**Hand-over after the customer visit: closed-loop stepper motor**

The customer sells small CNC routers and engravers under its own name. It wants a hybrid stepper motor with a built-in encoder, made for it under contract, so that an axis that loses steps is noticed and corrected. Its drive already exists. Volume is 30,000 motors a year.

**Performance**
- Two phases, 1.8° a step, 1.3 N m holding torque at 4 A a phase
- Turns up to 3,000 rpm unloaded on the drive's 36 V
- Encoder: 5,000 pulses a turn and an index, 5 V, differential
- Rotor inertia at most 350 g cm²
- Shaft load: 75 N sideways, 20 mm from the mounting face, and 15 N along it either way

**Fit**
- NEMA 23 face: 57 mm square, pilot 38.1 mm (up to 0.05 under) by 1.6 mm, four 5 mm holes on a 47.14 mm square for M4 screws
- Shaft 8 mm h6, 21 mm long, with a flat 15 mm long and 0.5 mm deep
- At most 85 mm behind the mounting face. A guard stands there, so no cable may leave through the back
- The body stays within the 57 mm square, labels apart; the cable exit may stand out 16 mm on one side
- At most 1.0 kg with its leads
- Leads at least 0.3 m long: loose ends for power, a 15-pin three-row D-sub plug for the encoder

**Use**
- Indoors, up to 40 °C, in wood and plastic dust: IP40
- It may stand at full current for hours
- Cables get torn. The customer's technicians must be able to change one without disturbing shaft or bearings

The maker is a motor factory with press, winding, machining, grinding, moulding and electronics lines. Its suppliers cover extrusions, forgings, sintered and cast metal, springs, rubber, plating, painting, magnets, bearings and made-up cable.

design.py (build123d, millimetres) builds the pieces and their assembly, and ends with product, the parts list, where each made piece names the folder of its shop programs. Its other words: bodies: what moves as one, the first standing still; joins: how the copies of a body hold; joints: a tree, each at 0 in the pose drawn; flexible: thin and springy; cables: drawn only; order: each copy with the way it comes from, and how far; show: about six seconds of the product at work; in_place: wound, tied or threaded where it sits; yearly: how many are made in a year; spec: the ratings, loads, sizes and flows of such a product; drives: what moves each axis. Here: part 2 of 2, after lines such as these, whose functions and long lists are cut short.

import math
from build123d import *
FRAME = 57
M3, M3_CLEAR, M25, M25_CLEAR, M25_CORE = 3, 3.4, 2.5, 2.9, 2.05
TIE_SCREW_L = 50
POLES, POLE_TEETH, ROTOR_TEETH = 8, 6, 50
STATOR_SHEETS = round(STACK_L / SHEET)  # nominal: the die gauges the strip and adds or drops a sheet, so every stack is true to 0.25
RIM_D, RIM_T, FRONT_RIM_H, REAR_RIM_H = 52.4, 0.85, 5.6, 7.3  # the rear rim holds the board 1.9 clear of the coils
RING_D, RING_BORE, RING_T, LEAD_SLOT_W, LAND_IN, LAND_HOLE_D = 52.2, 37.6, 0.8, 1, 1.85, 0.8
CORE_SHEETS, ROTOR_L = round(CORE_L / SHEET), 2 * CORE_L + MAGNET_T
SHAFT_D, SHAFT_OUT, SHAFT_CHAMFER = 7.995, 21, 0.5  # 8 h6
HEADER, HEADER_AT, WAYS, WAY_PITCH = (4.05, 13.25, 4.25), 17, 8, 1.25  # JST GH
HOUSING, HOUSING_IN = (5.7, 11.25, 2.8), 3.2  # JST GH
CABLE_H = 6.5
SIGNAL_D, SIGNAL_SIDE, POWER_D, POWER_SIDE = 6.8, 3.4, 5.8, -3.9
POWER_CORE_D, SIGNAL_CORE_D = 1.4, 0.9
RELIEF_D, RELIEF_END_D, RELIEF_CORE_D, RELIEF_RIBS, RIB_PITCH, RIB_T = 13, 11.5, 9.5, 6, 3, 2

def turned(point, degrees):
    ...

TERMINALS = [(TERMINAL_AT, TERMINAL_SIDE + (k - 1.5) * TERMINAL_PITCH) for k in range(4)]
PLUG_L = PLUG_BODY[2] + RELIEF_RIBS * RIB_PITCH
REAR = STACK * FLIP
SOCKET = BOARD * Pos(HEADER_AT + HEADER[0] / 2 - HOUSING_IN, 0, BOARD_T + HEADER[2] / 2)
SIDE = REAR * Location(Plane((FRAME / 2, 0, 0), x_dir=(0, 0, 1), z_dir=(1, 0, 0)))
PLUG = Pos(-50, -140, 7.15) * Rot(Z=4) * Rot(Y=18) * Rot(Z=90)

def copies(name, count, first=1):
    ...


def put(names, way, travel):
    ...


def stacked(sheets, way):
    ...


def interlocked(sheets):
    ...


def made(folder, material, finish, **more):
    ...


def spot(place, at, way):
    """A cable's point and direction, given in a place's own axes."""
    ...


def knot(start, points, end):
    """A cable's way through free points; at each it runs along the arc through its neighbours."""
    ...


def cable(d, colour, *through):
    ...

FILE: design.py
def core_in_jacket(x, side, radius, degrees):
    across, up = turned((radius, 0), degrees)
    return spot(SIDE, (x, across - side, CABLE_H + up), (1, 0, 0))


def power_core(colour, terminal, degrees):
    """Half a turn from the jacket's end, through the window, to its hole in the board; then its tinned end."""
    (x, y), (across, up), top = terminal, turned((1, 0), degrees), REAR_RIM_H + RING_T + STRIPPED_ABOVE
    start_y, start_z, end_z = across - POWER_SIDE, CABLE_H + up, x - FRAME / 2
    radius = (start_z - end_z) / 2
    crest = spot(SIDE, (POWER_JACKET + radius, (start_y - y) / 2, end_z + radius), (0, -(y + start_y) / (2 * radius), -1))
    stripped = spot(REAR, (x, y, top), BELOW)
    return [cable(POWER_CORE_D, colour, core_in_jacket(POWER_JACKET, POWER_SIDE, 1, degrees), crest, stripped),
            {"d": STRAND_D, "finish": "tin", "through": [stripped, spot(REAR, (x, y, top - STRIPPED_L), BELOW)]}]


AHEAD, BEHIND, ASIDE, ABOVE, BELOW = [1, 0, 0], [-1, 0, 0], [0, -1, 0], [0, 0, 1], [0, 0, -1]
STATOR_STACK = [*copies("Stator lamination", STATOR_SHEETS - 1), "Stator end lamination-1"]
REAR_CORE = [*copies("Rotor lamination", CORE_SHEETS - 1), "Rotor end lamination-1"]
FRONT_CORE = [*copies("Rotor lamination", CORE_SHEETS - 1, CORE_SHEETS), "Rotor end lamination-2"]
PLUG_PARTS = ["Plug hood-1", "Plug shell-1", *copies("Plug thumbscrew", 2)]
PLUG_UNIT = "moulded D-sub HD15 male plug with thumbscrews, on the encoder cable"
BLACK_PAINT, BLACK_PLASTIC = "#17171a paint", "#222224 plastic"
NYLON = "PA6"
ELECTRICAL_STEEL = "electrical steel M400-50A"  # EN 10106, insulated on both sides by the mill (C5)

SIGNAL_KNOT = [(-27, -39, 35), (-16, -54, 41), (-14.5, -74.5, 48), (-13, -100, 53.5), (-12, -121.5, 57.5), (-16, -137, 62), (-30.5, -145, 70),
               (-42, -137.5, 76), (-44.5, -122, 75.5), (-34, -102, 58), (-16.5, -90, 39.5), (-1.5, -93.5, 38.5), (5, -105.5, 44.5),
               (-1, -121, 60), (-18, -133.5, 68.5), (-31, -137.5, 61)]
POWER_KNOT = [(-27.5, -37.5, 25.5), (-12, -46, 30.5), (-5.5, -75, 41.5), (-5, -111, 54), (-7, -132.5, 54), (-23, -150.5, 61), (-45.5, -155, 63),
              (-59.5, -141.5, 55.5), (-56, -122.5, 48), (-32, -101, 35.5), (-10.5, -97.5, 38), (3, -107, 57), (-2, -125, 73),
              (-20, -133, 80), (-35.5, -134, 74), (-45, -132, 61)]
POWER_END = Location(Plane((-50, -131, 51.5), x_dir=(2, 0, -1), z_dir=(-1, 0.2, -2)))
SLEEVE_D, SLEEVE_L, TAIL_L = 8.5, 14, 14
POWER_JACKET, SIGNAL_JACKET = 9, 18  # where the jackets end inside the cable cap
STRAND_D, STRIPPED_L, STRIPPED_ABOVE = 0.9, 1.7, 0.4  # even pushed right in, a tinned end stays 1 clear of the coil
POWER_COLOURS = ["green", "yellow", "red", "black"]  # B-, B+, A-, A+
SIGNAL_COLOURS = ["white", "black", "blue", "green", "yellow", "orange", "brown", "red"]  # 0 V, A+, A-, B-, B+, Z+, Z-, 5 V

# Rails, both from the separate drive, whose supply the machine's stop button cuts:
# - motor: 20 to 50 V DC, chopped to 4 A a phase; power cable 4 x 0.5 mm2, to the connection board; phase A is coils 1, 3, 5, 7, phase B the others
# - encoder: 5 V, 0.1 A; screened cable 4 x 2 x 0.14 mm2, from HD15 pins 2 and 3 to the header; reader and line driver return A, B and Z as RS-422 pairs
# The screen is earthed at the drive, through the plug's shell. There is no brake, fan or other sensor.
CABLES = [
    cable(SIGNAL_D, "#202124", spot(SIDE, (SIGNAL_JACKET, -SIGNAL_SIDE, CABLE_H), (-1, 0, 0)),
          *knot(spot(SIDE, (0, -SIGNAL_SIDE, CABLE_H), (-1, 0, 0)), SIGNAL_KNOT, spot(PLUG, (0, 0, PLUG_L), BELOW)),
          spot(PLUG, (0, 0, PLUG_L - RIB_PITCH), BELOW)),
    cable(POWER_D, "#17171a", spot(SIDE, (POWER_JACKET, -POWER_SIDE, CABLE_H), (-1, 0, 0)),
          *knot(spot(SIDE, (0, -POWER_SIDE, CABLE_H), (-1, 0, 0)), POWER_KNOT, spot(POWER_END, (0, 0, 0), ABOVE))),
    *[length for core in zip(POWER_COLOURS, TERMINALS, (0, 270, 90, 180)) for length in power_core(*core)],
    *[cable(SIGNAL_CORE_D, colour, core_in_jacket(SIGNAL_JACKET, SIGNAL_SIDE, 1.8, (-1) ** k * (k // 2 + 0.5) * 360 / WAYS),
            *[spot(SOCKET, (HOUSING[0] + out, (k - (WAYS - 1) / 2) * WAY_PITCH, 0), (-1, 0, 0)) for out in (5, -1)])
      for k, colour in enumerate(SIGNAL_COLOURS)],
    # The power cable's free end: a shrink sleeve and four tails for the drive's terminals.
    cable(SLEEVE_D, "#202124", spot(POWER_END, (0, 0, -SLEEVE_L), ABOVE), spot(POWER_END, (0, 0, 0), ABOVE)),
    *[cable(POWER_CORE_D, colour, spot(POWER_END * Rot(Z=90 * k), (1, 0, 0), ABOVE), spot(POWER_END * Rot(Z=90 * k), (2.5, 0, TAIL_L), (0.2, 0, 1)))
      for k, colour in enumerate(POWER_COLOURS)],
]

product = {
    "name": "Closed-loop hybrid stepper motor, NEMA 23, 1.3 N m",
    "yearly": 30000,
    "pieces": {
        "Front end cap": made("front_end_cap", "aluminium A380", BLACK_PAINT),
        "Rear end cap": made("rear_end_cap", "aluminium A380", BLACK_PAINT),
        "Stator lamination": made("stator_lamination", ELECTRICAL_STEEL, "#212226 paint"),
        "Stator end lamination": made("stator_end_lamination", ELECTRICAL_STEEL, "#212226 paint"),
        "Front insulator": made("front_insulator", NYLON, "white plastic"),
        "Rear insulator": made("rear_insulator", NYLON, "white plastic"),
        "Connection board": made("connection_board", "FR4", "green plastic"),
        "Shaft": made("shaft", "stainless steel 303", "stainless steel"),
        "Rotor lamination": made("rotor_lamination", ELECTRICAL_STEEL, "steel"),
        "Rotor end lamination": made("rotor_end_lamination", ELECTRICAL_STEEL, "steel"),
        "Encoder bracket": made("encoder_bracket", "PBT-GF30", BLACK_PLASTIC),
        "Disc hub": made("disc_hub", "aluminium 6061-T6", "aluminium"),
        "Encoder board": made("encoder_board", "FR4", "green plastic"),
        "Encoder cover": made("encoder_cover", "PA6-GF30", BLACK_PLASTIC),
        "Grommet": made("grommet", "rubber NBR", "black rubber"),
        "Cable cap": made("cable_cap", "PA6-GF30", BLACK_PLASTIC),
        # The labels are cut from self-adhesive film
        "Side label": made("side_label", "PET", "#d3d6da plastic"),
        "Rear label": made("rear_label", "PET", "#d9d6cf plastic"),
        "Test label": made("test_label", "PET", "#b4b4b0 plastic"),
        "Coil": {"bought": "enamelled copper wire 0.7 mm, class 155, 2.2 m, wound in place as a motor coil of 22 turns, 4 A",
                 "material": "copper", "finish": "copper", "grams": 7.5, "flexible": True},
        "Magnet": {"bought": "NdFeB ring magnet N42SH 33 x 10.7 x 2, oriented axially, supplied unmagnetised", "material": "neodymium", "finish": "nickel", "grams": 11.4},
        "Bearing inner ring": {"bought": "BEARING 608", "grams": 3},
        "Bearing outer ring": {"bought": "BEARING 608", "grams": 9},
        "Wave washer": {"bought": "split wave spring washer 22 x 16.4 x 0.25 for a 608 bearing, 1.9 high when free, 30 N at 1.2",
                        "material": "spring steel", "finish": "blackened steel", "grams": 0.35, "flexible": True},
        "Shim": {"bought": "shim washer DIN 988, 16 x 22 x 0.3", "material": "steel", "finish": "steel", "grams": 0.4},
        "Code disc": {"bought": "reflective glass code disc 35 x 10 x 1, 1250 lines and index", "material": "glass", "finish": "chrome", "grams": 2.2},
        "Optical reader": {"bought": "reflective optical encoder chip, 3 channels, 4 x interpolation, 5 V 30 mA", "material": "epoxy", "finish": "black plastic", "grams": 0.03},
        "Encoder header": {"bought": "JST GH header SM08B-GHS-TB, 8 ways, 1 A", "material": "PA6", "finish": "#eee8d5 plastic", "grams": 0.3},
        "Crimp housing": {"bought": "JST GH plug GHR-08V-S, 8 ways, 1 A", "material": "PA6", "finish": "white plastic", "grams": 0.2},
        "Power cable collar": {"bought": "strain relief crimp sleeve for 5.8 mm cable, 3 long", "material": "brass", "finish": "brass", "grams": 0.4},
        "Encoder cable collar": {"bought": "strain relief crimp sleeve for 6.8 mm cable, 3 long", "material": "brass", "finish": "brass", "grams": 0.5},
        "Tie screw": {"bought": "long pan head screw DIN 7985, M3 x 50", "material": "steel", "finish": "zinc steel", "grams": 3,
                      "threads": [{"male": True, "d": M3, "pitch": 0.5, "from": [0, 0, 0], "to": [0, 0, -TIE_SCREW_L]}]},
        "Cover screw": {"bought": "ISO7045 M3x20", "finish": "blackened steel"},
        "Cap screw": {"bought": "ISO7045 M2.5x10", "finish": "blackened steel"},
        "Bracket screw": {"bought": "ISO7045 M2.5x6"},
        "Board screw": {"bought": "TAPPING 2.2x6.5"},
        "Set screw": {"bought": "ISO4026 M2.5x4"},
        "Insert": {"bought": "INSERT M2.5x4"},
        "Plug hood": {"bought": PLUG_UNIT, "material": "PVC", "finish": BLACK_PLASTIC, "grams": 13},
        "Plug shell": {"bought": PLUG_UNIT, "material": "steel", "finish": "nickel", "grams": 1.5},
        "Plug thumbscrew": {"bought": PLUG_UNIT, "material": "steel", "finish": BLACK_PLASTIC, "grams": 2},
    },
    "bodies": {
        "housing": ["Front end cap-1"],
        "rotor": ["Shaft-1", *REAR_CORE, *FRONT_CORE, "Magnet-1", *copies("Bearing inner ring", 2), "Disc hub-1", "Set screw-1", "Code disc-1"],
    },
    # Thread locker secures the set screw and every screw that goes into the rear end cap
    "joins": [
        *interlocked(STATOR_STACK), *interlocked(REAR_CORE), *interlocked(FRONT_CORE),
        # Each core is pressed on as one stack, with retaining compound as well
        *[[sheet, "Shaft-1", "press"] for sheet in REAR_CORE + FRONT_CORE + copies("Bearing inner ring", 2)],
        ["Magnet-1", REAR_CORE[-1], "glue"], ["Magnet-1", FRONT_CORE[-1], "glue"],
        *[[name, "Connection board-1", "solder"] for name in copies("Coil", POLES)],
        ["Code disc-1", "Disc hub-1", "glue"],
        ["Optical reader-1", "Encoder board-1", "solder"], ["Encoder header-1", "Encoder board-1", "solder"],
        ["Crimp housing-1", "Encoder header-1", "snap"],
        # The inserts are knurled and melted in
        *[[name, "Encoder cover-1", "press"] for name in copies("Insert", 2)],
        # The label sticks to every sheet under it
        ["Side label-1", STATOR_STACK[STATOR_SHEETS // 2], "glue"], ["Side label-1", "Rear end cap-1", "glue"],
        ["Rear label-1", "Encoder cover-1", "glue"], ["Test label-1", "Encoder cover-1", "glue"],
    ],
    "joints": [{"name": "shaft", "type": "hinge", "on": "housing", "moves": "rotor", "at": [0, 0, FRAME / 2], "axis": AHEAD}],
    # 0.9 N m at low speed and 3,000 rpm unloaded are estimates; the torque falls as the speed rises
    "drives": [{"joint": "shaft", "by": ["Coil-1", "Magnet-1"], "rated": 0.9, "peak": 1.3, "speed": 18000, "brake": False}],
    "cables": CABLES,
    "order": [
        {"group": "stator", "steps": [
            *stacked(STATOR_STACK, AHEAD),
            put("Front insulator-1", AHEAD, 25),
            put("Rear insulator-1", BEHIND, 25),
            {"put": copies("Coil", POLES), "in_place": "wound"},
            # The coil ends lie outward in the rim's slots while the board goes on; they are then folded over it and soldered.
            put("Connection board-1", BEHIND, 10)]},
        {"group": "rear core", "steps": stacked(REAR_CORE, AHEAD)},
        {"group": "front core", "steps": stacked(FRONT_CORE, BEHIND)},
        {"group": "rotor", "steps": [
            {"put": ["Shaft-1"]},
            put("@rear core", AHEAD, 70),
            put("Magnet-1", AHEAD, 55),
            # The press stops at 10 kN, which is 13 MPa on the magnet.
            put("@front core", AHEAD, 55),
            put(["Bearing inner ring-1", "Bearing outer ring-1"], AHEAD, 35),
            put(["Bearing inner ring-2", "Bearing outer ring-2"], BEHIND, 25)]},
        {"group": "code wheel", "steps": [{"put": ["Disc hub-1"]}, put("Set screw-1", BELOW, 10), put("Code disc-1", BEHIND, 10)]},
        # The motor is built flange down. The shim is picked from the stator's measured height.
        {"put": ["Front end cap-1"]},
        put("Shim-1", BEHIND, 15),
        put("Wave washer-1", BEHIND, 15),
        put("@stator", BEHIND, 20),
        put("@rotor", BEHIND, 80),
        put("Rear end cap-1", BEHIND, 30),
        put(copies("Tie screw", 4), AHEAD, 80),
        # The rotor is magnetised here, in the closed motor
        put("Encoder bracket-1", BEHIND, 15),
        put(copies("Bracket screw", 2), BEHIND, 20),
        # The hub is pushed home on the shaft's step, and its set screw tightened through the bracket's window.
        put("@code wheel", BEHIND, 15),
        {"group": "encoder board", "steps": [{"put": ["Encoder board-1"]}, put("Optical reader-1", AHEAD, 5), put("Encoder header-1", BEHIND, 5)]},
        put("@encoder board", BEHIND, 15),
        put(copies("Board screw", 2), BEHIND, 15),
        put("Grommet-1", ASIDE, 15),
        # Both cables come made up with their collars. The power cores are soldered through the window, so the motor stays closed.
        put("Power cable collar-1", ASIDE, 15),
        put("Encoder cable collar-1", ASIDE, 15),
        put("Crimp housing-1", ASIDE, 20),
        {"group": "cover", "steps": [{"put": ["Encoder cover-1"]}, put(copies("Insert", 2), ASIDE, 10)]},
        put("@cover", BEHIND, 25),
        put(copies("Cover screw", 4), BEHIND, 30),
        put("Cable cap-1", ASIDE, 15),
        put(copies("Cap screw", 4), ASIDE, 20),
        # The plug is moulded on the encoder cable and arrives with the crimp housing
        put(PLUG_PARTS, ABOVE, 60),
        put("Side label-1", ABOVE, 10),
        put("Rear label-1", BEHIND, 10),
        put("Test label-1", BEHIND, 10),
    ],
    "show": [*[{"move": {"shaft": 90 * k}, "seconds": 0.5} for k in range(1, 5)],
             {"move": {"shaft": 1080}, "seconds": 2, "steady": True}, {"move": {"shaft": 0}, "seconds": 2}],
    "spec": {
        # Volts are the drive's usual supply, and watts the windings' loss at 4 A in both phases
        "grams": 900, "volts": 36, "watts": 13.4, "ip": 40,
        "mates": [["Front end cap-1", "NEMA 23"]],
        "loads": [{"joint": "shaft", "newton_metres": 1.3},
                  {"on": "Shaft-1", "newtons": 75, "way": BELOW, "at": [20, 0, FRAME / 2]},
                  {"on": "Shaft-1", "newtons": 15, "way": BEHIND, "at": [SHAFT_OUT, 0, FRAME / 2]}],
    },
}
